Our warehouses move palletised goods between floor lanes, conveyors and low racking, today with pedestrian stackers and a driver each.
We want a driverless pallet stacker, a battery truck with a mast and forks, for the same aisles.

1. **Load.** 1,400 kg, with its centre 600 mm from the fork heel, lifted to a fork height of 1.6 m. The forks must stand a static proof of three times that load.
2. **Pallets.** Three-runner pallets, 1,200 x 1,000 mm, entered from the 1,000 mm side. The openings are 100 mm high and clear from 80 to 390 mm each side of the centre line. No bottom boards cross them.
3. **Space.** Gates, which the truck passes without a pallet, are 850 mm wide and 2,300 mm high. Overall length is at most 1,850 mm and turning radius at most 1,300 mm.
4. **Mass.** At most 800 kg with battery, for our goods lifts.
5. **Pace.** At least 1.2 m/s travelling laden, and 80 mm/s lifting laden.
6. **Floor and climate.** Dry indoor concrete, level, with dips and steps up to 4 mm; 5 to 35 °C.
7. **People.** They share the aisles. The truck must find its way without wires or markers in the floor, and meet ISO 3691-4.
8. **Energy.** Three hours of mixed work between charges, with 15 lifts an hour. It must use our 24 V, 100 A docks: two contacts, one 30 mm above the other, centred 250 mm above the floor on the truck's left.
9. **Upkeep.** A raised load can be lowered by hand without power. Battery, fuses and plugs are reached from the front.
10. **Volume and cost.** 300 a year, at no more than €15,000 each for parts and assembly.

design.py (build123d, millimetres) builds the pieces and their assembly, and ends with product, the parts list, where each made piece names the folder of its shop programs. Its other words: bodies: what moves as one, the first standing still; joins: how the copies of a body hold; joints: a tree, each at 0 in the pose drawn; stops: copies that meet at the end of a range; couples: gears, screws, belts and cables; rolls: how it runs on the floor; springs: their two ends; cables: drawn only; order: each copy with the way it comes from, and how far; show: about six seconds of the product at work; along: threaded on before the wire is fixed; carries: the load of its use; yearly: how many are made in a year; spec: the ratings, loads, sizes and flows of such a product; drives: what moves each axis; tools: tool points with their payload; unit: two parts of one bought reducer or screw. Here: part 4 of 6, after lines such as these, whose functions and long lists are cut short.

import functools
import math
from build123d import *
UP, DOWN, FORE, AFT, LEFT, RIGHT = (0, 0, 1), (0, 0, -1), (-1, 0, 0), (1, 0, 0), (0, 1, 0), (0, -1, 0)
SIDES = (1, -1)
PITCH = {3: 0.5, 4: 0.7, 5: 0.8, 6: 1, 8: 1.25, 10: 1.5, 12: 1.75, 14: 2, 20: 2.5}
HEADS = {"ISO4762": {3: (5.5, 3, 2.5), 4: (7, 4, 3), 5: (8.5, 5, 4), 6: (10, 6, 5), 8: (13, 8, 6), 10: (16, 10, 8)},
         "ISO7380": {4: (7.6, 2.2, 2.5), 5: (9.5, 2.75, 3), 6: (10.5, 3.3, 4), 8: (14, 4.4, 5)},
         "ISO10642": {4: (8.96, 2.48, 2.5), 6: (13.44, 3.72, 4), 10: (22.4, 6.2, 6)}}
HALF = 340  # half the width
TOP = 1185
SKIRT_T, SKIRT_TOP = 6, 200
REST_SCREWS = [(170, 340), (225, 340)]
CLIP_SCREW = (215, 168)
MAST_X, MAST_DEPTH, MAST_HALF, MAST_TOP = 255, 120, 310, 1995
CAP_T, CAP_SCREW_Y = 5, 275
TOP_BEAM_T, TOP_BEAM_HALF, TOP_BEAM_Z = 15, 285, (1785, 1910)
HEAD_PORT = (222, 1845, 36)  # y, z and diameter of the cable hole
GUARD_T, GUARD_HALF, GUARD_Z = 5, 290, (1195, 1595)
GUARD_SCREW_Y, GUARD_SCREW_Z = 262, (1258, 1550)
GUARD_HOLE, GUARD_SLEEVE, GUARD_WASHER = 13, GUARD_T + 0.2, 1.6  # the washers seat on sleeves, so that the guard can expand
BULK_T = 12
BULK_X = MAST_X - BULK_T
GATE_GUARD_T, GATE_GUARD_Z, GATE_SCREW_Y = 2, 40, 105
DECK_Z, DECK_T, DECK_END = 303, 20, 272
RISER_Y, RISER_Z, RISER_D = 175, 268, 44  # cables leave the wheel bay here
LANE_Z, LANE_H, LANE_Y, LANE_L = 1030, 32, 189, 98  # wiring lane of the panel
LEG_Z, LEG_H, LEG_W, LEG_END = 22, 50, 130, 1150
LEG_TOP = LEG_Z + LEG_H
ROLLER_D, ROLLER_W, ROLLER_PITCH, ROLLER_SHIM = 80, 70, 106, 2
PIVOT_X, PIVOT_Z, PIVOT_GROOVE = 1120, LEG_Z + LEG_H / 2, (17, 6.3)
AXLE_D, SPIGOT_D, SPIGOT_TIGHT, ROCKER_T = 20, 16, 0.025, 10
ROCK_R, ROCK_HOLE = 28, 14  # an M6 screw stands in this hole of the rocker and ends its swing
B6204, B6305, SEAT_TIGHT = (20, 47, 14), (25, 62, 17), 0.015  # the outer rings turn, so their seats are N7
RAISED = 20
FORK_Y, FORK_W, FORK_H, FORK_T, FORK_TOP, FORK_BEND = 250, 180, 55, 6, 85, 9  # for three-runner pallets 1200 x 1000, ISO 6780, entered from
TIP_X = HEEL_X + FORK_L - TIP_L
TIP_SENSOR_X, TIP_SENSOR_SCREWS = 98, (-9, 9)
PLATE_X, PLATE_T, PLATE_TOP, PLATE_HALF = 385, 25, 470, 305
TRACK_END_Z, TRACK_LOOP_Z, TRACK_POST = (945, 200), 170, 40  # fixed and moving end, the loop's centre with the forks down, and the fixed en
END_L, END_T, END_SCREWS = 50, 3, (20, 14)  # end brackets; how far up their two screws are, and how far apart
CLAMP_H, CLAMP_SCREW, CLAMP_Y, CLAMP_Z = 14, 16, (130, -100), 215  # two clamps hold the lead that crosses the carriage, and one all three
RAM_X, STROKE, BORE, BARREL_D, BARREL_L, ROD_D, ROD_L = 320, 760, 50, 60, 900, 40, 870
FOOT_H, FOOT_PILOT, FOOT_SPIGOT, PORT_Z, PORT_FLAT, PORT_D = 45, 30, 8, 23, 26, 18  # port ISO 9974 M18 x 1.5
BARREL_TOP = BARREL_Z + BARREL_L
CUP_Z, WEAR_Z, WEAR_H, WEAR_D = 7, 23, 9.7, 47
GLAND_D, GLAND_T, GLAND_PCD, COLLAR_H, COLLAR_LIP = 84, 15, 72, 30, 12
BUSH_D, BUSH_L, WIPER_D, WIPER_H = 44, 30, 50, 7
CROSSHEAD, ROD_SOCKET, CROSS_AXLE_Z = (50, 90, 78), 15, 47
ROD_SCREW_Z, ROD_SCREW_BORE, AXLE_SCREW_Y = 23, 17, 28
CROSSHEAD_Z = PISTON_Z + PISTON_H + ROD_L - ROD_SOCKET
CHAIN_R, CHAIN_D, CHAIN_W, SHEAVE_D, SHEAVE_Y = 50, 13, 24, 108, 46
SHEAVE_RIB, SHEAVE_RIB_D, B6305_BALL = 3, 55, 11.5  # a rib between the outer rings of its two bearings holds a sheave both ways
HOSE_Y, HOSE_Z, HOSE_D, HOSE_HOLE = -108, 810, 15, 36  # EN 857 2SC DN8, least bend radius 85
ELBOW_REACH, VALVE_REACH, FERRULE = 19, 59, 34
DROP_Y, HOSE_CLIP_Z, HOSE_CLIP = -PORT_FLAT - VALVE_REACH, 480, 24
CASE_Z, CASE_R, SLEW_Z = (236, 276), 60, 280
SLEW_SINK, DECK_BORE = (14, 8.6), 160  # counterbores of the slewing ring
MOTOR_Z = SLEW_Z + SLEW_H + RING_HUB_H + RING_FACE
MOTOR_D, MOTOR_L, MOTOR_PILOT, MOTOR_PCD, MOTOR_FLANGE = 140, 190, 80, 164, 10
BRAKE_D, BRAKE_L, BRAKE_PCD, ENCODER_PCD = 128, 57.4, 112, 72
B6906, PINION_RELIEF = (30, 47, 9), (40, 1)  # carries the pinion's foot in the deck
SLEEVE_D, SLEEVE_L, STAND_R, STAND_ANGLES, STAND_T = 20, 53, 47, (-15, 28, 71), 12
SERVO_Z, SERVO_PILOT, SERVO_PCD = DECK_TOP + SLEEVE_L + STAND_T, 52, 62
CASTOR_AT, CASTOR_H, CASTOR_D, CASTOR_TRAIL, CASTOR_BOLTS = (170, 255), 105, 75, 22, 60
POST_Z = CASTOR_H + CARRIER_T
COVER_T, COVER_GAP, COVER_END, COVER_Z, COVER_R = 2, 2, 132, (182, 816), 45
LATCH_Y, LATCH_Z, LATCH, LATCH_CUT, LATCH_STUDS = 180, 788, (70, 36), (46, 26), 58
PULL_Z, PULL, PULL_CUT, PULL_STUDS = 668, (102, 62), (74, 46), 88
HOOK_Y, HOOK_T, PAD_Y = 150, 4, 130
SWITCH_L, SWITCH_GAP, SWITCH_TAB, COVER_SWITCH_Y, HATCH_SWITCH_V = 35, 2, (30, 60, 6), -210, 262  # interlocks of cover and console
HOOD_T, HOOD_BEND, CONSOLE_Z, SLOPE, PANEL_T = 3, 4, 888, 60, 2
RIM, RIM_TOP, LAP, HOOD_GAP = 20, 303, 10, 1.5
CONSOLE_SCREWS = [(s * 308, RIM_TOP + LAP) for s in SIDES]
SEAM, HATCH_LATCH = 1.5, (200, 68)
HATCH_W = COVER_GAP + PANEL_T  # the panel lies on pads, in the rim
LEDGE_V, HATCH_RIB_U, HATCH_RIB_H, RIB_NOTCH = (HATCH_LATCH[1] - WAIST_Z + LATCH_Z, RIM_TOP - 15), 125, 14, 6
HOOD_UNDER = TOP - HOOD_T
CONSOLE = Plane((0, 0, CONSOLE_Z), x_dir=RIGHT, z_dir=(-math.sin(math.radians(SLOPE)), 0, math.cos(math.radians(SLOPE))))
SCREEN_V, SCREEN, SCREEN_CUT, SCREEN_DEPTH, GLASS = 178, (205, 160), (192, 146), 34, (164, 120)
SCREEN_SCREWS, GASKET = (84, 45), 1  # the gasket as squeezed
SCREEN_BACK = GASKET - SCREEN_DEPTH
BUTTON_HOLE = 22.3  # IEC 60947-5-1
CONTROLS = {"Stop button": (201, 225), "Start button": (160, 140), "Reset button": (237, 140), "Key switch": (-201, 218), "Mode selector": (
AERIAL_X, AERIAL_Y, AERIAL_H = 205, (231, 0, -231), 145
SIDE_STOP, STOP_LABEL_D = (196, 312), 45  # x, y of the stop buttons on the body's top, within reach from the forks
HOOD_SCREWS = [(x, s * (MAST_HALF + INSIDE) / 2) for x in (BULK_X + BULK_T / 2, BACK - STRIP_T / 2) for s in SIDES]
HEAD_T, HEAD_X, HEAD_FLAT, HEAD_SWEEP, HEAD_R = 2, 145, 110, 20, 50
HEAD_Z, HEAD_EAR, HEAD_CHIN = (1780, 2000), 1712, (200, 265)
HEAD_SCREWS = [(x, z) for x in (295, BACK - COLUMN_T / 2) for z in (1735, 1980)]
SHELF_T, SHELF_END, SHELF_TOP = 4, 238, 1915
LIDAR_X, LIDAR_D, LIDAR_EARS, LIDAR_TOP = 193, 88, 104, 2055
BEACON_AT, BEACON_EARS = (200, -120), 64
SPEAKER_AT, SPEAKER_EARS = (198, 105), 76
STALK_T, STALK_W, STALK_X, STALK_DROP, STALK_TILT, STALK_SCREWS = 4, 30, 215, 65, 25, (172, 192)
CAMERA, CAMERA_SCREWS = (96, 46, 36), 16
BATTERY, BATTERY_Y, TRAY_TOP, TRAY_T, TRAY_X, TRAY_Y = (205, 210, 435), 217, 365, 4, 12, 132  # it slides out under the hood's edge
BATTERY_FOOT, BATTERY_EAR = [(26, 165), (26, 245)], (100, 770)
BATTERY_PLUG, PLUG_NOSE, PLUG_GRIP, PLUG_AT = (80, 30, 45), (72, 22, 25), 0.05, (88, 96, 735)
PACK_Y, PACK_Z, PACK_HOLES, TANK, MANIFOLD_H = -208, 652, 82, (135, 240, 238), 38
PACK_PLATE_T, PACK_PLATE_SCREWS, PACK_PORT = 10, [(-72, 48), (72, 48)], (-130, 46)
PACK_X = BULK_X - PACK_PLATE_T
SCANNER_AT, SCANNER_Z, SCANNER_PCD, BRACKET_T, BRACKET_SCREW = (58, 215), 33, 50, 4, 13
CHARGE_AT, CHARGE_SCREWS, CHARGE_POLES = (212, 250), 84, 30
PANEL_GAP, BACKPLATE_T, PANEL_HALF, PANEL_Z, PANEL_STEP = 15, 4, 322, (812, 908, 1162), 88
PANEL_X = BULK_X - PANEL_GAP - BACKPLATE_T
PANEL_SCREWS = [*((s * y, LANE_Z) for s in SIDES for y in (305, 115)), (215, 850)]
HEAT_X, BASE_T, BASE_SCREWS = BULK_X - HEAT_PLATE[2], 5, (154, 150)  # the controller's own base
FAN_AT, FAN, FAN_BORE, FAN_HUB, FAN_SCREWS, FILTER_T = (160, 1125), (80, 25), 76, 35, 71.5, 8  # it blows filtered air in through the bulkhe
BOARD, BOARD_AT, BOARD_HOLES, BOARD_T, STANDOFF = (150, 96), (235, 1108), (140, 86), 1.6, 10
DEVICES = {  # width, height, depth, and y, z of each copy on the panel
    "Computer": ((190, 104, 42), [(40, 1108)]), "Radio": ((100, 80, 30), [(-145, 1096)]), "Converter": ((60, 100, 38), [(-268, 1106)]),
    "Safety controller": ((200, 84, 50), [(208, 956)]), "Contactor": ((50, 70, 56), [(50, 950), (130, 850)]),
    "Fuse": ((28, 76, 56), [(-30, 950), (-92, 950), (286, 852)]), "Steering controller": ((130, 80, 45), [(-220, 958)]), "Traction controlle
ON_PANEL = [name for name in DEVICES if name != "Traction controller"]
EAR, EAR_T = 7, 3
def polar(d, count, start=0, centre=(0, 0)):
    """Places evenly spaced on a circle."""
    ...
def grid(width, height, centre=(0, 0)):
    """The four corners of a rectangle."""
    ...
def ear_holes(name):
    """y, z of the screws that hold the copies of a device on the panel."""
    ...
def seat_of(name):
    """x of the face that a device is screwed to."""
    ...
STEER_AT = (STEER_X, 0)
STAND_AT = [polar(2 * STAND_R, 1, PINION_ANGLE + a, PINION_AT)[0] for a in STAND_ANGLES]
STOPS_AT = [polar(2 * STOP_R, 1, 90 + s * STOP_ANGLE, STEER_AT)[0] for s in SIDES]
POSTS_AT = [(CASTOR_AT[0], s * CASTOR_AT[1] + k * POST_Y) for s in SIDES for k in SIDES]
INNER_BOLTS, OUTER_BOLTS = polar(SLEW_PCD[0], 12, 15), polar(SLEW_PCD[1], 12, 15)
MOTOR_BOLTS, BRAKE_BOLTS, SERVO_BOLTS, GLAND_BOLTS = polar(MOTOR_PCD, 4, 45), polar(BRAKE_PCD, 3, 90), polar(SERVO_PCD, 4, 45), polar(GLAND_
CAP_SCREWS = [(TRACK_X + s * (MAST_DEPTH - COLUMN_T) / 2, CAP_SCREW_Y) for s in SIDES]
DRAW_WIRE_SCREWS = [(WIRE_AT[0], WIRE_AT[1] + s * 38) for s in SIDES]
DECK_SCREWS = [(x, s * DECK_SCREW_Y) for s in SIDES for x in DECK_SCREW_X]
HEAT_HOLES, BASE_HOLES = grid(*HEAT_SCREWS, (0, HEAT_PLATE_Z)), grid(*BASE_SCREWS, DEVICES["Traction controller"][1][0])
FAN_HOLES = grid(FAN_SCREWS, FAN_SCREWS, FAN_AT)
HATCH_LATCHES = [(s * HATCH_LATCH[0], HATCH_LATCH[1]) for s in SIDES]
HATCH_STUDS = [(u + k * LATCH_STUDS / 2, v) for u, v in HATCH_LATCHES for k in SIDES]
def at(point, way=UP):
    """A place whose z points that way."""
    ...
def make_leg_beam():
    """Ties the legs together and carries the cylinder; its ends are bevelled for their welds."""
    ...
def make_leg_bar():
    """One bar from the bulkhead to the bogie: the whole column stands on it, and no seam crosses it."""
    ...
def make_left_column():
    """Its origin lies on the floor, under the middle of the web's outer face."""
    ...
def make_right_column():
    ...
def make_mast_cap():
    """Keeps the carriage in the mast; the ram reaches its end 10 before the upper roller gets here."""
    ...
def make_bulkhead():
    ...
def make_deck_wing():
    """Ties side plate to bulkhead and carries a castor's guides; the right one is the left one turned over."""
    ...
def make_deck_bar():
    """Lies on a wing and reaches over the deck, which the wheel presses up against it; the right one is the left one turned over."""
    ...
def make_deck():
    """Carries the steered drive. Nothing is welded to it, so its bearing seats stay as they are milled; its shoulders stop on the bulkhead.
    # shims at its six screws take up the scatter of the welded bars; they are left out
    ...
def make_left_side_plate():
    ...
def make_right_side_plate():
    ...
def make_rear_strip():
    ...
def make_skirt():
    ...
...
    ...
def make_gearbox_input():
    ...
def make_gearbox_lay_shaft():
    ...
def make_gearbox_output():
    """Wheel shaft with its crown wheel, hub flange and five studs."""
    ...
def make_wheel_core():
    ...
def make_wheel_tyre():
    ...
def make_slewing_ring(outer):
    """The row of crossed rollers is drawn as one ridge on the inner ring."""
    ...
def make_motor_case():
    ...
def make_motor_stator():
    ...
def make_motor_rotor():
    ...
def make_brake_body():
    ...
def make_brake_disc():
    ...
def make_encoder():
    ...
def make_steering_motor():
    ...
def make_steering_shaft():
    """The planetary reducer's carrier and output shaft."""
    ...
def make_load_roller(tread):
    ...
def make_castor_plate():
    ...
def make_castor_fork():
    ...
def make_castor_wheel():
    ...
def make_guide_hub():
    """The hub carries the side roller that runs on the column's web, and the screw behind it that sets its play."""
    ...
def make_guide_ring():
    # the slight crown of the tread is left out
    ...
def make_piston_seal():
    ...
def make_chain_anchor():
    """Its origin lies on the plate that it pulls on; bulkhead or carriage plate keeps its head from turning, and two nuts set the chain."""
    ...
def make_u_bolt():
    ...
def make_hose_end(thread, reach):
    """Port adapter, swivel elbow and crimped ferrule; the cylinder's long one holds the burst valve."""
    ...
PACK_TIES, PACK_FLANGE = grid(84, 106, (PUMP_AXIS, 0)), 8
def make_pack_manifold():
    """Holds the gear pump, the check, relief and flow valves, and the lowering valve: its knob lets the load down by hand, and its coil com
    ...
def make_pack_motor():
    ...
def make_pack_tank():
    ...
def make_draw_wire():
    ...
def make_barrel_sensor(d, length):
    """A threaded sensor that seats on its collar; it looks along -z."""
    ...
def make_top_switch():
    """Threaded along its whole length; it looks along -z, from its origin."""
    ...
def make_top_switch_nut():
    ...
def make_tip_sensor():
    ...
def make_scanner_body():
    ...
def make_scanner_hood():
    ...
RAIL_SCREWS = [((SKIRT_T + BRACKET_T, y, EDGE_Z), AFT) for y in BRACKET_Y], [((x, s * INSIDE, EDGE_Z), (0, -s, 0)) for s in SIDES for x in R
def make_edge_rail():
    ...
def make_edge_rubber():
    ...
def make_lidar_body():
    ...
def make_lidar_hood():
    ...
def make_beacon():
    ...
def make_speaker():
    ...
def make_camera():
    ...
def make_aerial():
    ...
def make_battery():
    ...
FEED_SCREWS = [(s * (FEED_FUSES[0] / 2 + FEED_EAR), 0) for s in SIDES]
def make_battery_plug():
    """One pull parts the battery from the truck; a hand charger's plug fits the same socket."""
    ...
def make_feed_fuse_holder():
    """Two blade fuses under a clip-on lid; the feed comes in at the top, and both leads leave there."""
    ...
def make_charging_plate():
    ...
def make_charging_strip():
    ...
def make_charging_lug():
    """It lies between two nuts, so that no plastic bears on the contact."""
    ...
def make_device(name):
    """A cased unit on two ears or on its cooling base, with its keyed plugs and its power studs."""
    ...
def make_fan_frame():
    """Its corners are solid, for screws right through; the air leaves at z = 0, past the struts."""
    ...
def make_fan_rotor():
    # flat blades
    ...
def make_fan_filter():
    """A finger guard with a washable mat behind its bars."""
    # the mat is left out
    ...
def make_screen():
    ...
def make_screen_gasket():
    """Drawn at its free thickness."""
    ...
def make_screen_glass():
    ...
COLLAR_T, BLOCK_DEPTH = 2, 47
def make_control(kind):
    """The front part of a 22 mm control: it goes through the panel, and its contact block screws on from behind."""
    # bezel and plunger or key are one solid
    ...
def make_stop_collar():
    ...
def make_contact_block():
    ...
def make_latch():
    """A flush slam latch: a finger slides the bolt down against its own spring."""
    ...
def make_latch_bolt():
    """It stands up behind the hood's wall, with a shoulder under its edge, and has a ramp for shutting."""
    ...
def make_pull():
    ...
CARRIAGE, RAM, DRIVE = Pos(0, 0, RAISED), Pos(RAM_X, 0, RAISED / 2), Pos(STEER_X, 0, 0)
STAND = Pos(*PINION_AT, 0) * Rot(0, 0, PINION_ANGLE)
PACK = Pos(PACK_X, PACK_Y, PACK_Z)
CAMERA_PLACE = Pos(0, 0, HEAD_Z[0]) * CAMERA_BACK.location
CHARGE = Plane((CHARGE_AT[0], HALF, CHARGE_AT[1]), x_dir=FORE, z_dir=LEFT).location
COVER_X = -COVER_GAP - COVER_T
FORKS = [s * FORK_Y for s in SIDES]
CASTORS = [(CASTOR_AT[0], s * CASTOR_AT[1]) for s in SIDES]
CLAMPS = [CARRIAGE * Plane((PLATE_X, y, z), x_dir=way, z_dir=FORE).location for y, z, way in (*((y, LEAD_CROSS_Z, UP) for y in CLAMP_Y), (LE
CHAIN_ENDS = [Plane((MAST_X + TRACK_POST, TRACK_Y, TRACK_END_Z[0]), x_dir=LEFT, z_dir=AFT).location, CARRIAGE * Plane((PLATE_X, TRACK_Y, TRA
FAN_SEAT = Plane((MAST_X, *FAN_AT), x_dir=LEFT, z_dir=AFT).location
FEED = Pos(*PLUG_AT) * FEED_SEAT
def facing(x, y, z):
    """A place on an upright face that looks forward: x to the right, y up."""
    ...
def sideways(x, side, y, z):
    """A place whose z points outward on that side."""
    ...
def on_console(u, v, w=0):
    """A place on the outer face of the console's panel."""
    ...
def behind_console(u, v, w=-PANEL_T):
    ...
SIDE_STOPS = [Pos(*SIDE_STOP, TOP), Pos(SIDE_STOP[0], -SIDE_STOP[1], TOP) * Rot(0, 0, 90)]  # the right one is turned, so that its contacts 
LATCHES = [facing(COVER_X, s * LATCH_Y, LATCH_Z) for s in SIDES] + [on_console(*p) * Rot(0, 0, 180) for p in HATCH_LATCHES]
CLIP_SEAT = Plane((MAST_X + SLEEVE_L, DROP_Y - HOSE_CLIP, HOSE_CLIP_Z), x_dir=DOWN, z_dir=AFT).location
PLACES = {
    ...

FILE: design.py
    "Battery": [Pos()],
    "Battery plug": [Pos(*PLUG_AT)],
    "Feed fuse holder": [FEED],
    "Panel spacer": [at((BULK_X, *p), FORE) for p in PANEL_SCREWS],
    "Backplate": [Pos(PANEL_X, 0, 0)],
    "Heat plate": [Pos(HEAT_X, 0, 0)],
    **{name: [facing(seat_of(name), *p) for p in places] for name, (_, places) in DEVICES.items()},
    "Fan frame": [FAN_SEAT],
    "Fan rotor": [FAN_SEAT],
    "Fan filter": [FAN_SEAT * Pos(0, 0, FAN[1])],
    "Standoff": [facing(PANEL_X, *p) for p in grid(*BOARD_HOLES, BOARD_AT)],
    "Interface board": [facing(PANEL_X - STANDOFF, *BOARD_AT)],
    "Green cover": [Pos()],
    "Cover hook": [Pos(0, s * HOOK_Y, SKIRT_TOP) for s in SIDES],
    "Cover pad": [*(Plane((-COVER_GAP, s * PAD_Y, z), x_dir=LEFT, z_dir=AFT).location for z in (COVER_Z[0] + 7, COVER_Z[1] - 4) for s in SIDES),
                  *(Plane((COVER_END - 6, s * (HALF + COVER_GAP), sum(COVER_Z) / 2), x_dir=UP, z_dir=(0, -s, 0)).location for s in SIDES),
                  *(behind_console(u, v) for u, _ in HATCH_LATCHES for v in ((RIM + LEDGE_V[0]) / 2, (LEDGE_V[1] + RIM_TOP - SEAM) / 2))],
    "Latch": LATCHES,
    "Latch bolt": LATCHES,
    "Pull": [facing(COVER_X, 0, PULL_Z)],
    "Cover nut": [at((-COVER_GAP, s * LATCH_Y + k * LATCH_STUDS / 2, LATCH_Z), AFT) for s in SIDES for k in SIDES] + [at((-COVER_GAP, s * PULL_STUDS / 2, PULL_Z), AFT) for s in SIDES]
                 + [behind_console(*p) for p in HATCH_STUDS],
    "Hood wall": [Pos()],
    "Hood top": [Pos()],
    "Console ledge": [CONSOLE.location],
    "Console panel": [on_console(0, 0)],
    "Console rib": [on_console(s * HATCH_RIB_U, 0, -PANEL_T) for s in SIDES],
    "Console nut": [behind_console(*p, -HATCH_W - HOOD_T) for p in CONSOLE_SCREWS],
    "Screen": [on_console(0, SCREEN_V, GASKET)],
    "Screen glass": [on_console(0, SCREEN_V, GASKET)],
    "Screen gasket": [on_console(0, SCREEN_V)],
    "Screen clamp": [on_console(s * SCREEN_SCREWS[0], SCREEN_V, SCREEN_BACK) * Rot(0, 0, 90 - 90 * s) for s in SIDES],
    **{name: [on_console(*p), *(SIDE_STOPS if name == "Stop button" else [])] for name, p in CONTROLS.items()},
    "Stop collar": [on_console(*CONTROLS["Stop button"])],
    "Stop label": SIDE_STOPS,
    "Contact block": [*(on_console(*p, -PANEL_T) for name, p in CONTROLS.items() if name != "Pendant socket"), *(p * Pos(0, 0, -HOOD_T) for p in SIDE_STOPS)],
    "Pendant insert": [on_console(*CONTROLS["Pendant socket"], -PANEL_T)],
    "Aerial": [Pos(AERIAL_X, y, TOP) for y in AERIAL_Y],
    "Aerial nut": [at((AERIAL_X, y, HOOD_UNDER), DOWN) for y in AERIAL_Y],
    "Guard": [Pos(MAST_X, 0, GUARD_Z[0])],
    "Guard sleeve": [at((MAST_X, s * GUARD_SCREW_Y, z), FORE) for s in SIDES for z in GUARD_SCREW_Z],
    "Guard washer": [at((MAST_X - GUARD_SLEEVE, s * GUARD_SCREW_Y, z), FORE) for s in SIDES for z in GUARD_SCREW_Z],
    "Head shell": [Pos()],
    "Head shelf": [Pos(0, 0, SHELF_TOP - SHELF_T)],
    "Head floor": [Pos(0, 0, HEAD_Z[0])],
    "Grommet": [Pos(*LIDAR_PORT, SHELF_TOP - SHELF_T), Pos(*CAMERA_PORT, HEAD_Z[0])],
    "Lidar": [Pos(LIDAR_X, 0, SHELF_TOP)],
    "Lidar hood": [Pos(LIDAR_X, 0, SHELF_TOP)],
    "Beacon": [Pos(*BEACON_AT, SHELF_TOP)],
    "Speaker": [Pos(*SPEAKER_AT, HEAD_Z[0] + SHELF_T)],
    "Speaker nut": [Pos(*p, HEAD_Z[0] + SHELF_T + EAR_T) for p in ears(SPEAKER_AT, SPEAKER_EARS)],
    "Camera stalk": [Pos(0, 0, HEAD_Z[0])],
    "Camera": [CAMERA_PLACE],
}

SOCKET, BUTTON, SUNK = HEADS


def seats(points, z, way=UP, centre=(0, 0)):
    return [at((centre[0] + x, centre[1] + y, z), way) for x, y in points]


# Screws of drive, steering, castors, bogies and lift, and the piston's stud, are set with thread locker.
SCREWS = {  # standard, diameter, length, and the seat of each head
    "Cap screw": (BUTTON, 6, 16, [at((x, s * y, MAST_TOP + CAP_T)) for s in SIDES for x, y in CAP_SCREWS]),
    "Rocker screw": (SUNK, 6, 25, [at((PIVOT_X - ROCK_R, y + LEG_W / 2, PIVOT_Z), LEFT) for y in FORKS]),
    "Hose screw": (SOCKET, 10, 70, [CLIP_SEAT * Pos(0, 0, 2)]),
    "Gate screw": (BUTTON, 6, 12, [at((DECK_END + GATE_GUARD_T, s * GATE_SCREW_Y, DECK_Z + DECK_T / 2), AFT) for s in SIDES]),
    "Clamp screw": (SOCKET, 5, 25, [p * Pos(CLAMP_SCREW, 0, CLAMP_H) for p in CLAMPS]),
    "Chain end screw": (SUNK, 4, 10, [p * Pos(s * END_SCREWS[1] / 2, END_SCREWS[0], END_T) for p in CHAIN_ENDS for s in SIDES]),
    "Deck screw": (SOCKET, 10, 40, seats(DECK_SCREWS, DECK_Z, DOWN)),
    "Guard screw": (BUTTON, 6, 16, [at((MAST_X - GUARD_SLEEVE - GUARD_WASHER, s * GUARD_SCREW_Y, z), FORE) for s in SIDES for z in GUARD_SCREW_Z]),
    "Head screw": (BUTTON, 6, 12, [sideways(x, s, MAST_HALF + HEAD_T, z) for s in SIDES for x, z in HEAD_SCREWS]),
    "Hood screw": (BUTTON, 6, 12, seats(HOOD_SCREWS, TOP)),
    "Rest screw": (BUTTON, 8, 20, [sideways(x, s, HALF, z) for s in SIDES for x, z in REST_SCREWS]),
    "Clip screw": (BUTTON, 8, 20, [sideways(CLIP_SCREW[0], s, HALF, CLIP_SCREW[1]) for s in SIDES]),
    "Bracket screw": (BUTTON, 6, 16, [at(*seat) for seat in RAIL_SCREWS[0]]),
    "Rail screw": (SOCKET, 6, 14, [at(*seat) for seat in RAIL_SCREWS[1]]),
    "Scanner screw": (BUTTON, 5, 10, [p for s in SIDES for p in seats(polar(SCANNER_PCD, 2), SCANNER_Z - BRACKET_T, DOWN, (SCANNER_AT[0], s * SCANNER_AT[1]))]),
    "Slewing screw": (SOCKET, 8, 30, seats(OUTER_BOLTS, SLEW_Z + SLEW_SINK[1], DOWN, STEER_AT)),
    "Gear screw": (SOCKET, 8, 70, seats(INNER_BOLTS, MOTOR_Z - 13, UP, STEER_AT)),
    "Motor screw": (SOCKET, 8, 30, seats(MOTOR_BOLTS, MOTOR_Z + MOTOR_FLANGE, UP, STEER_AT)),
    "Brake screw": (SOCKET, 6, 70, seats(BRAKE_BOLTS, MOTOR_Z + MOTOR_L + BRAKE_L, UP, STEER_AT)),
    "Encoder screw": (SOCKET, 4, 10, seats(polar(ENCODER_PCD, 2), MOTOR_Z + MOTOR_L + BRAKE_L + EAR_T, UP, STEER_AT)),
    "Servo screw": (SOCKET, 5, 20, [STAND * p for p in seats(SERVO_BOLTS, SERVO_Z - STAND_T, DOWN)]),
    "Stand screw": (SOCKET, 10, 80, seats(STAND_AT, SERVO_Z)),
    "Stop screw": (SOCKET, 10, 70, seats(STOPS_AT, DECK_Z - SLEEVE_L, DOWN)),
    "Castor screw": (SOCKET, 8, 20, [p for c in CASTORS for p in seats(grid(CASTOR_BOLTS, CASTOR_BOLTS), POST_Z, UP, c)]),
    "Post foot screw": (SUNK, 10, 30, seats(POSTS_AT, CASTOR_H, DOWN)),
    "Post top screw": (SOCKET, 8, 16, seats(POSTS_AT, POST_Z + POST_L + 2)),
    "Gland screw": (SOCKET, 6, 30, seats(GLAND_BOLTS, BARREL_TOP + GLAND_T, UP, (RAM_X, 0))),
    "Crosshead screw": (SOCKET, 10, 25, [RAM * Pos(0, 0, CROSSHEAD_Z + ROD_SCREW_Z)]),
    "Tip screw": (SUNK, 4, 16, [at((TIP_X + TIP_SENSOR_X, y + k, FORK_TOP + RAISED)) for y in FORKS for k in TIP_SENSOR_SCREWS]),
    "Height encoder screw": (SOCKET, 5, 12, seats(DRAW_WIRE_SCREWS, LEG_TOP + EAR_T)),
    "Pack screw": (SUNK, 10, 25, [at((BULK_X, PACK_Y + s * PACK_HOLES / 2, PACK_Z), AFT) for s in SIDES]),
    "Pack tie screw": (SOCKET, 6, 55, [PACK * p for p in seats(PACK_TIES, MANIFOLD_H / 2 + PACK_FLANGE)]),
    "Pack plate screw": (SOCKET, 8, 20, [at((PACK_X, PACK_Y + y, PACK_Z + z), FORE) for y, z in PACK_PLATE_SCREWS]),
    "Battery screw": (SOCKET, 8, 16, [*seats(BATTERY_FOOT, TRAY_TOP + TRAY_T), at((BULK_X - TRAY_T, *BATTERY_EAR), FORE)]),
    "Charging screw": (SOCKET, 6, 12, [CHARGE * Pos(*p, 5.5) for p in ears((0, 0), CHARGE_SCREWS)]),
    "Panel screw": (SOCKET, 6, 12, [at((PANEL_X, *p), FORE) for p in PANEL_SCREWS]),
    "Device screw": (SOCKET, 4, 8, [at((PANEL_X - EAR_T, *p), FORE) for name in ON_PANEL for p in ear_holes(name)]),
    "Heat plate screw": (SUNK, 6, 30, [at((HEAT_X, *p), FORE) for p in HEAT_HOLES]),
    "Controller screw": (SOCKET, 5, 20, [at((HEAT_X - BASE_T, *p), FORE) for p in BASE_HOLES]),
    "Fan screw": (SOCKET, 4, 40, [at((MAST_X + FAN[1] + FILTER_T, *p), AFT) for p in FAN_HOLES]),
    "Feed screw": (SOCKET, 4, 10, [FEED * Pos(*p, EAR_T) for p in FEED_SCREWS]),
    "Board screw": (SOCKET, 3, 6, [at((PANEL_X - STANDOFF - BOARD_T, *p), FORE) for p in grid(*BOARD_HOLES, BOARD_AT)]),
    "Console screw": (BUTTON, 4, 12, [CONSOLE.location * Pos(*p, HOOD_T) for p in CONSOLE_SCREWS]),
    "Screen screw": (SOCKET, 4, 10, [behind_console(*p, SCREEN_BACK - PANEL_T) for p in grid(2 * SCREEN_SCREWS[0], 2 * SCREEN_SCREWS[1], (0, SCREEN_V))]),
    "Shelf screw": (SOCKET, 4, 8, seats(ears((LIDAR_X, 0), LIDAR_EARS) + ears(BEACON_AT, BEACON_EARS), SHELF_TOP + EAR_T)),
    "Speaker screw": (BUTTON, 4, 12, seats(ears(SPEAKER_AT, SPEAKER_EARS), HEAD_Z[0], DOWN)),
    "Stalk screw": (BUTTON, 4, 8, seats([(x, 0) for x in STALK_SCREWS], HEAD_Z[0] - STALK_T, DOWN)),
    "Camera screw": (BUTTON, 4, 10, [CAMERA_PLACE * at((s * CAMERA_SCREWS / 2, 0, -STALK_T), DOWN) for s in SIDES]),
}
PLACES.update({name: screw[3] for name, screw in SCREWS.items()})


def copies(name, piece):
    return [place * piece for place in PLACES[name]]


def screws(name):
    return copies(name, make_screw(*SCREWS[name][:3]))


if __name__ == "__main__":
    assembly = Compound(children=[
        *copies("Leg beam", make_leg_beam()),  # Leg beam
        *copies("Leg bar", make_leg_bar()),  # Leg bar
        *copies("Left column", make_left_column()),  # Left column
        *copies("Right column", make_right_column()),  # Right column
        *copies("Bulkhead", make_bulkhead()),  # Bulkhead
        *copies("Deck", make_deck()),  # Deck
        *copies("Deck wing", make_deck_wing()),  # Deck wing
        *copies("Deck bar", make_deck_bar()),  # Deck bar
        *copies("Rear strip", make_rear_strip()),  # Rear strip
        *copies("Left side plate", make_left_side_plate()),  # Left side plate
        *copies("Right side plate", make_right_side_plate()),  # Right side plate
        *copies("Skirt", make_skirt()),  # Skirt
        *copies("Anchor beam", make_anchor_beam()),  # Anchor beam
        *copies("Top beam", make_top_beam()),  # Top beam
        *copies("Cable duct", make_cable_duct()),  # Cable duct
        *copies("Trunking", make_trunking()),  # Trunking
        *copies("Gate guard", make_gate_guard()),  # Gate guard
        *copies("Riser bush", make_bush(RISER_D, BULK_T)),  # Riser bush
        *copies("Hose bush", make_bush(HOSE_HOLE, BULK_T)),  # Hose bush
        *copies("Head bush", make_bush(HEAD_PORT[2], TOP_BEAM_T)),  # Head bush
        *copies("Lane bush", make_bush(LANE_H, MAST_X - PANEL_X, LANE_L)),  # Lane bush
        *copies("Cable clamp", make_cable_clamp()),  # Cable clamp
        *copies("Chain end", make_chain_end()),  # Chain end
        *copies("Chain standoff", make_standoff(4, 7, TRACK_POST, 8, 10)),  # Chain standoff
        *copies("Mast cap", make_mast_cap()),  # Mast cap
        *copies("Rocker", make_rocker()),  # Rocker
        *copies("Pivot bush", make_pivot_bush()),  # Pivot bush
        *copies("Bogie pivot", make_bogie_pivot()),  # Bogie pivot
        *copies("Roller axle", make_roller_axle()),  # Roller axle
        *copies("Roller core", make_load_roller(tread=False)),  # Roller core
        *copies("Roller tread", make_load_roller(tread=True)),  # Roller tread
        *copies("Roller bearing outer", make_bearing_ring(B6204, outer=True)),  # Roller bearing outer
        *copies("Roller bearing inner", make_bearing_ring(B6204, outer=False)),  # Roller bearing inner
        *copies("Roller shim", make_ring(AXLE_D + 0.1, 28, ROLLER_SHIM)),  # Roller shim
        *copies("Carriage plate", make_carriage_plate()),  # Carriage plate
        *copies("Cheek", make_cheek()),  # Cheek
        *copies("Roller stub", make_roller_stub()),  # Roller stub
        *copies("Guide hub", make_guide_hub()),  # Guide hub
        *copies("Guide ring", make_guide_ring()),  # Guide ring
        *copies("Chain lug", make_chain_lug()),  # Chain lug
        *copies("Wire tab", make_wire_tab()),  # Wire tab
        *copies("Fork", make_fork()),  # Fork
        *copies("Fork rib", make_fork_rib()),  # Fork rib
        *copies("Heel plate", make_heel_plate()),  # Heel plate
        *copies("Lead tube", make_lead_tube()),  # Lead tube
        *copies("Fork tip", make_fork_tip()),  # Fork tip
        *copies("Fork nose", make_fork_nose()),  # Fork nose
        *copies("Tip sensor", make_tip_sensor()),  # Tip sensor
        *copies("Pallet sensor", make_barrel_sensor(18, PLATE_T)),  # Pallet sensor
        *copies("Cylinder foot", make_cylinder_foot()),  # Cylinder foot
        *copies("Barrel", make_barrel()),  # Barrel
        *copies("Barrel collar", make_barrel_collar()),  # Barrel collar
        *copies("Gland", make_gland()),  # Gland
        *copies("Rod bush", make_ring(ROD_D + 0.06, BUSH_D, BUSH_L, 0.4)),  # Rod bush
        *copies("Wiper", make_ring(ROD_D, WIPER_D, WIPER_H, 0.4)),  # Wiper
        *copies("Piston", make_piston()),  # Piston
        *copies("Piston seal", make_piston_seal()),  # Piston seal
        *copies("Wear ring", make_ring(WEAR_D, BORE - 0.06, WEAR_H - 0.2)),  # Wear ring
        *copies("Piston rod", make_piston_rod()),  # Piston rod
        *copies("Crosshead", make_crosshead()),  # Crosshead
        *copies("Sheave axle", make_sheave_axle()),  # Sheave axle
        *copies("Sheave shim", make_ring(B6305[0] + 0.1, 35, SHEAVE_Y - CROSSHEAD[1] / 2)),  # Sheave shim
        *copies("Sheave", make_sheave()),  # Sheave
        *copies("Sheave bearing outer", make_bearing_ring(B6305, outer=True, ball=B6305_BALL)),  # Sheave bearing outer
        *copies("Sheave bearing inner", make_bearing_ring(B6305, outer=False, ball=B6305_BALL)),  # Sheave bearing inner
        *copies("Circlip", make_circlip()),  # Circlip
        *copies("Chain anchor", make_chain_anchor()),  # Chain anchor
        *copies("Anchor nut", make_nut(14)),  # Anchor nut
        *copies("U-bolt", make_u_bolt()),  # U-bolt
        *copies("U-bolt nut", make_nut(8)),  # U-bolt nut
        *copies("Burst valve", make_hose_end(PORT_D, VALVE_REACH)),  # Burst valve
        *copies("Hose elbow", make_hose_end(16.66, ELBOW_REACH)),  # Hose elbow

        *copies("Hose clip", make_p_clip(HOSE_D, 2 * (RAM_X - MAST_X - SLEEVE_L), HOSE_CLIP, 10)),  # Hose clip
        *copies("Pack manifold", make_pack_manifold()),  # Pack manifold
        *copies("Pack motor", make_pack_motor()),  # Pack motor
        *copies("Pack tank", make_pack_tank()),  # Pack tank
        *copies("Pack plate", make_pack_plate()),  # Pack plate
        *copies("Tank rest", make_tank_rest()),  # Tank rest
        *copies("Height encoder", make_draw_wire()),  # Height encoder
        *copies("Proximity switch", make_barrel_sensor(12, SWITCH_L)),  # Proximity switch
        *copies("Top switch", make_top_switch()),  # Top switch
        *copies("Top switch nut", make_top_switch_nut()),  # Top switch nut
        *copies("Switch tab", make_switch_tab()),  # Switch tab
        *copies("Cover switch", make_barrel_sensor(12, SWITCH_L)),  # Cover switch
        *copies("Slewing outer ring", make_slewing_ring(outer=True)),  # Slewing outer ring
        *copies("Slewing inner ring", make_slewing_ring(outer=False)),  # Slewing inner ring
        *copies("Gearbox", make_gearbox()),  # Gearbox
        *copies("Gearbox input", make_gearbox_input()),  # Gearbox input
        *copies("Gearbox lay shaft", make_gearbox_lay_shaft()),  # Gearbox lay shaft
        *copies("Gearbox output", make_gearbox_output()),  # Gearbox output
        *copies("Gearbox bearing", make_ring(TAPER[0] + 0.04, *TAPER[1:], 1)),  # Gearbox bearing
        *copies("Gearbox ball bearing", make_ring(B6004[0] + 0.04, *B6004[1:], 0.6)),  # Gearbox ball bearing
        *copies("Gearbox seal", make_ring(*TAPER[:2], 7, 0.5)),  # Gearbox seal
        *copies("Wheel core", make_wheel_core()),  # Wheel core
        *copies("Wheel tyre", make_wheel_tyre()),  # Wheel tyre
        *copies("Wheel nut", make_nut(12, flange=26)),  # Wheel nut
        *copies("Ring gear", make_ring_gear()),  # Ring gear
        *copies("Traction motor", make_motor_case()),  # Traction motor
        *copies("Traction stator", make_motor_stator()),  # Traction stator
        *copies("Traction rotor", make_motor_rotor()),  # Traction rotor
        *copies("Motor bearing", make_ring(B6204[0] + 0.04, *B6204[1:], 0.6)),  # Motor bearing
        *copies("Brake", make_brake_body()),  # Brake
        *copies("Brake disc", make_brake_disc()),  # Brake disc
        *copies("Encoder", make_encoder()),  # Encoder
        *copies("Sleeve", make_sleeve()),  # Sleeve
        *copies("Steering plate", make_steering_plate()),  # Steering plate
        *copies("Steering motor", make_steering_motor()),  # Steering motor
        *copies("Steering shaft", make_steering_shaft()),  # Steering shaft
        *copies("Pinion", make_pinion()),  # Pinion
        *copies("Pinion bearing outer", make_bearing_ring(B6906, outer=True)),  # Pinion bearing outer
        *copies("Pinion bearing inner", make_bearing_ring(B6906, outer=False)),  # Pinion bearing inner
        *copies("Pinion key", make_key()),  # Pinion key
        *copies("Set screw", make_set_screw()),  # Set screw
        *copies("Castor plate", make_castor_plate()),  # Castor plate
        *copies("Castor fork", make_castor_fork()),  # Castor fork
        *copies("Castor wheel", make_castor_wheel()),  # Castor wheel
        *copies("Castor carrier", make_castor_carrier()),  # Castor carrier
        *copies("Castor post", make_castor_post()),  # Castor post
        *copies("Post guide", make_post_guide()),  # Post guide
        *copies("Grease nipple", make_grease_nipple()),  # Grease nipple
        *copies("Stop tube", make_stop_tube()),  # Stop tube
        *copies("Castor spring", make_castor_spring()),  # Castor spring
        *copies("Post washer", make_ring(8.4, 24, 2)),  # Post washer
        *copies("Edge rail", make_edge_rail()),  # Edge rail
        *copies("Contact edge", make_edge_rubber()),  # Contact edge
        *copies("Scanner bracket", make_scanner_bracket()),  # Scanner bracket
        *copies("Scanner", make_scanner_body()),  # Scanner
        *copies("Scanner hood", make_scanner_hood()),  # Scanner hood
        *copies("P-clip", make_p_clip(8, 12, CLIP_DROP, 8)),  # P-clip
        *copies("Clip nut", make_nut(8)),  # Clip nut
        *copies("Charging plate", make_charging_plate()),  # Charging plate
        *copies("Charging strip", make_charging_strip()),  # Charging strip
        *copies("Charging nut", make_nut(8)),  # Charging nut
        *copies("Charging lug", make_charging_lug()),  # Charging lug
        *copies("Battery tray", make_battery_tray()),  # Battery tray
        *copies("Weld nut", make_weld_nut()),  # Weld nut
        *copies("Battery", make_battery()),  # Battery
        *copies("Battery plug", make_battery_plug()),  # Battery plug
        *copies("Feed fuse holder", make_feed_fuse_holder()),  # Feed fuse holder
        *copies("Panel spacer", make_standoff(6, 10, PANEL_GAP, 10, 12)),  # Panel spacer
        *copies("Backplate", make_backplate()),  # Backplate
        *copies("Heat plate", make_heat_plate()),  # Heat plate
        *copies("Computer", make_device("Computer")),  # Computer
        *copies("Radio", make_device("Radio")),  # Radio
        *copies("Converter", make_device("Converter")),  # Converter
        *copies("Safety controller", make_device("Safety controller")),  # Safety controller
        *copies("Contactor", make_device("Contactor")),  # Contactor
        *copies("Fuse", make_device("Fuse")),  # Fuse
        *copies("Steering controller", make_device("Steering controller")),  # Steering controller
        *copies("Traction controller", make_device("Traction controller")),  # Traction controller
        *copies("Fan frame", make_fan_frame()),  # Fan frame
        *copies("Fan rotor", make_fan_rotor()),  # Fan rotor
        *copies("Fan filter", make_fan_filter()),  # Fan filter
        *copies("Standoff", make_standoff(3, 5.5, STANDOFF, 6, 7)),  # Standoff
        *copies("Interface board", make_interface_board()),  # Interface board
        *copies("Green cover", make_green_cover()),  # Green cover
        *copies("Cover hook", make_cover_hook()),  # Cover hook
        *copies("Cover pad", make_cover_pad()),  # Cover pad
        *copies("Latch", make_latch()),  # Latch
        *copies("Latch bolt", make_latch_bolt()),  # Latch bolt
        *copies("Pull", make_pull()),  # Pull
        *copies("Cover nut", make_nut(4)),  # Cover nut
        *copies("Hood wall", make_hood_wall()),  # Hood wall
        *copies("Hood top", make_hood_top()),  # Hood top
        *copies("Console ledge", make_console_ledge()),  # Console ledge
        *copies("Console panel", make_console_panel()),  # Console panel
        *copies("Console rib", make_console_rib()),  # Console rib
        *copies("Console nut", make_nut(4)),  # Console nut
        *copies("Screen", make_screen()),  # Screen
        *copies("Screen glass", make_screen_glass()),  # Screen glass
        *copies("Screen gasket", make_screen_gasket()),  # Screen gasket
        *copies("Screen clamp", make_screen_clamp()),  # Screen clamp
        *copies("Stop button", make_control("stop")),  # Stop button
        *copies("Start button", make_control("button")),  # Start button
        *copies("Reset button", make_control("button")),  # Reset button
        *copies("Key switch", make_control("key")),  # Key switch
        *copies("Mode selector", make_control("selector")),  # Mode selector
        *copies("Pendant socket", make_control("socket")),  # Pendant socket
        *copies("Stop collar", make_stop_collar()),  # Stop collar
        *copies("Stop label", make_ring(BUTTON_HOLE, STOP_LABEL_D, COLLAR_T)),  # Stop label
        *copies("Contact block", make_contact_block()),  # Contact block
        *copies("Pendant insert", make_contact_block()),  # Pendant insert
        *copies("Aerial", make_aerial()),  # Aerial
        *copies("Aerial nut", make_nut(8)),  # Aerial nut
        *copies("Guard", make_guard()),  # Guard
        *copies("Guard sleeve", make_ring(6.2, 10, GUARD_SLEEVE)),  # Guard sleeve
        *copies("Guard washer", make_ring(6.4, 18, GUARD_WASHER)),  # Guard washer
        *copies("Head shell", make_head_shell()),  # Head shell
        *copies("Head shelf", make_head_shelf()),  # Head shelf
        *copies("Head floor", make_head_floor()),  # Head floor
        *copies("Grommet", make_grommet()),  # Grommet
        *copies("Lidar", make_lidar_body()),  # Lidar
        *copies("Lidar hood", make_lidar_hood()),  # Lidar hood
        *copies("Beacon", make_beacon()),  # Beacon
        *copies("Speaker", make_speaker()),  # Speaker
        *copies("Speaker nut", make_nut(4)),  # Speaker nut
        *copies("Camera stalk", make_camera_stalk()),  # Camera stalk
        *copies("Camera", make_camera()),  # Camera
        *screws("Cap screw"),  # Cap screw
        *screws("Rocker screw"),  # Rocker screw
        *screws("Hose screw"),  # Hose screw
        *screws("Gate screw"),  # Gate screw
        *screws("Clamp screw"),  # Clamp screw
        *screws("Chain end screw"),  # Chain end screw
        *screws("Deck screw"),  # Deck screw
        *screws("Guard screw"),  # Guard screw
        *screws("Head screw"),  # Head screw
        *screws("Hood screw"),  # Hood screw
        *screws("Rest screw"),  # Rest screw
        *screws("Clip screw"),  # Clip screw
        *screws("Bracket screw"),  # Bracket screw
        *screws("Rail screw"),  # Rail screw
        *screws("Scanner screw"),  # Scanner screw
        *screws("Slewing screw"),  # Slewing screw
        *screws("Gear screw"),  # Gear screw
        *screws("Motor screw"),  # Motor screw
        *screws("Brake screw"),  # Brake screw
        *screws("Encoder screw"),  # Encoder screw
        *screws("Servo screw"),  # Servo screw
        *screws("Stand screw"),  # Stand screw
        *screws("Stop screw"),  # Stop screw
        *screws("Castor screw"),  # Castor screw
        *screws("Post foot screw"),  # Post foot screw
        *screws("Post top screw"),  # Post top screw
        *screws("Gland screw"),  # Gland screw
        *screws("Crosshead screw"),  # Crosshead screw
        *screws("Tip screw"),  # Tip screw
        *screws("Height encoder screw"),  # Height encoder screw
        *screws("Pack screw"),  # Pack screw
        *screws("Pack tie screw"),  # Pack tie screw
        *screws("Pack plate screw"),  # Pack plate screw
        *screws("Battery screw"),  # Battery screw
        *screws("Charging screw"),  # Charging screw
        *screws("Panel screw"),  # Panel screw
        *screws("Device screw"),  # Device screw
        *screws("Heat plate screw"),  # Heat plate screw
        *screws("Controller screw"),  # Controller screw
        *screws("Fan screw"),  # Fan screw
        *screws("Feed screw"),  # Feed screw
        *screws("Board screw"),  # Board screw
        *screws("Console screw"),  # Console screw
        *screws("Screen screw"),  # Screen screw
        *screws("Shelf screw"),  # Shelf screw
        *screws("Speaker screw"),  # Speaker screw
        *screws("Stalk screw"),  # Stalk screw
        *screws("Camera screw"),  # Camera screw
    ])


# ---------------------------------------------------------------- the product

def every(*names):
    return [f"{name}-{k + 1}" for name in names for k in range(len(PLACES[name]))]


def some(name, *numbers):
    return [f"{name}-{k}" for k in numbers]


def made(name, material, finish, **more):
    return {name: {"folder": name.lower().replace(" ", "_"), "material": material, "finish": finish, **more}}


def unit(bought, material, **parts):
    """The pieces of one bought unit, each as (finish, grams, its threads)."""
    return {name.replace("_", " "): {"bought": bought, "material": material, "finish": part[0], "grams": part[1], **({"threads": part[2]} if part[2:] else {})} for name, part in parts.items()}


def threads(points, way, d, length, male=False, pitch=None):
    return [{"male": male, "d": d, "pitch": pitch or PITCH[d], "from": list(p), "to": list(Vector(p) + Vector(way) * length)} for p in points]


S355, S235, DC01, C45 = "structural steel S355", "mild steel S235", "steel DC01", "steel C45"
S460 = "structural steel S460"  # its welds stand the threefold proof
BLACK, GREEN, SLATE, ZINC = "#101214 paint", "#3fc030 paint", "#3c414c paint", "zinc steel"
ORIGIN = [(0, 0, 0)]
FRAME = ["Leg beam", "Leg bar", "Left column", "Right column", "Bulkhead", "Deck wing", "Deck bar", "Rear strip", "Left side plate", "Right side plate", "Skirt", "Anchor beam", "Top beam", "Post guide"]
FORK_WELDMENT = ["Carriage plate", "Cheek", "Roller stub", "Chain lug", "Wire tab", "Fork", "Heel plate", "Fork tip", "Fork nose"]
STEM = threads([(0, 0, 0)], DOWN, 22, 14, True, 1.5)
pieces = {}
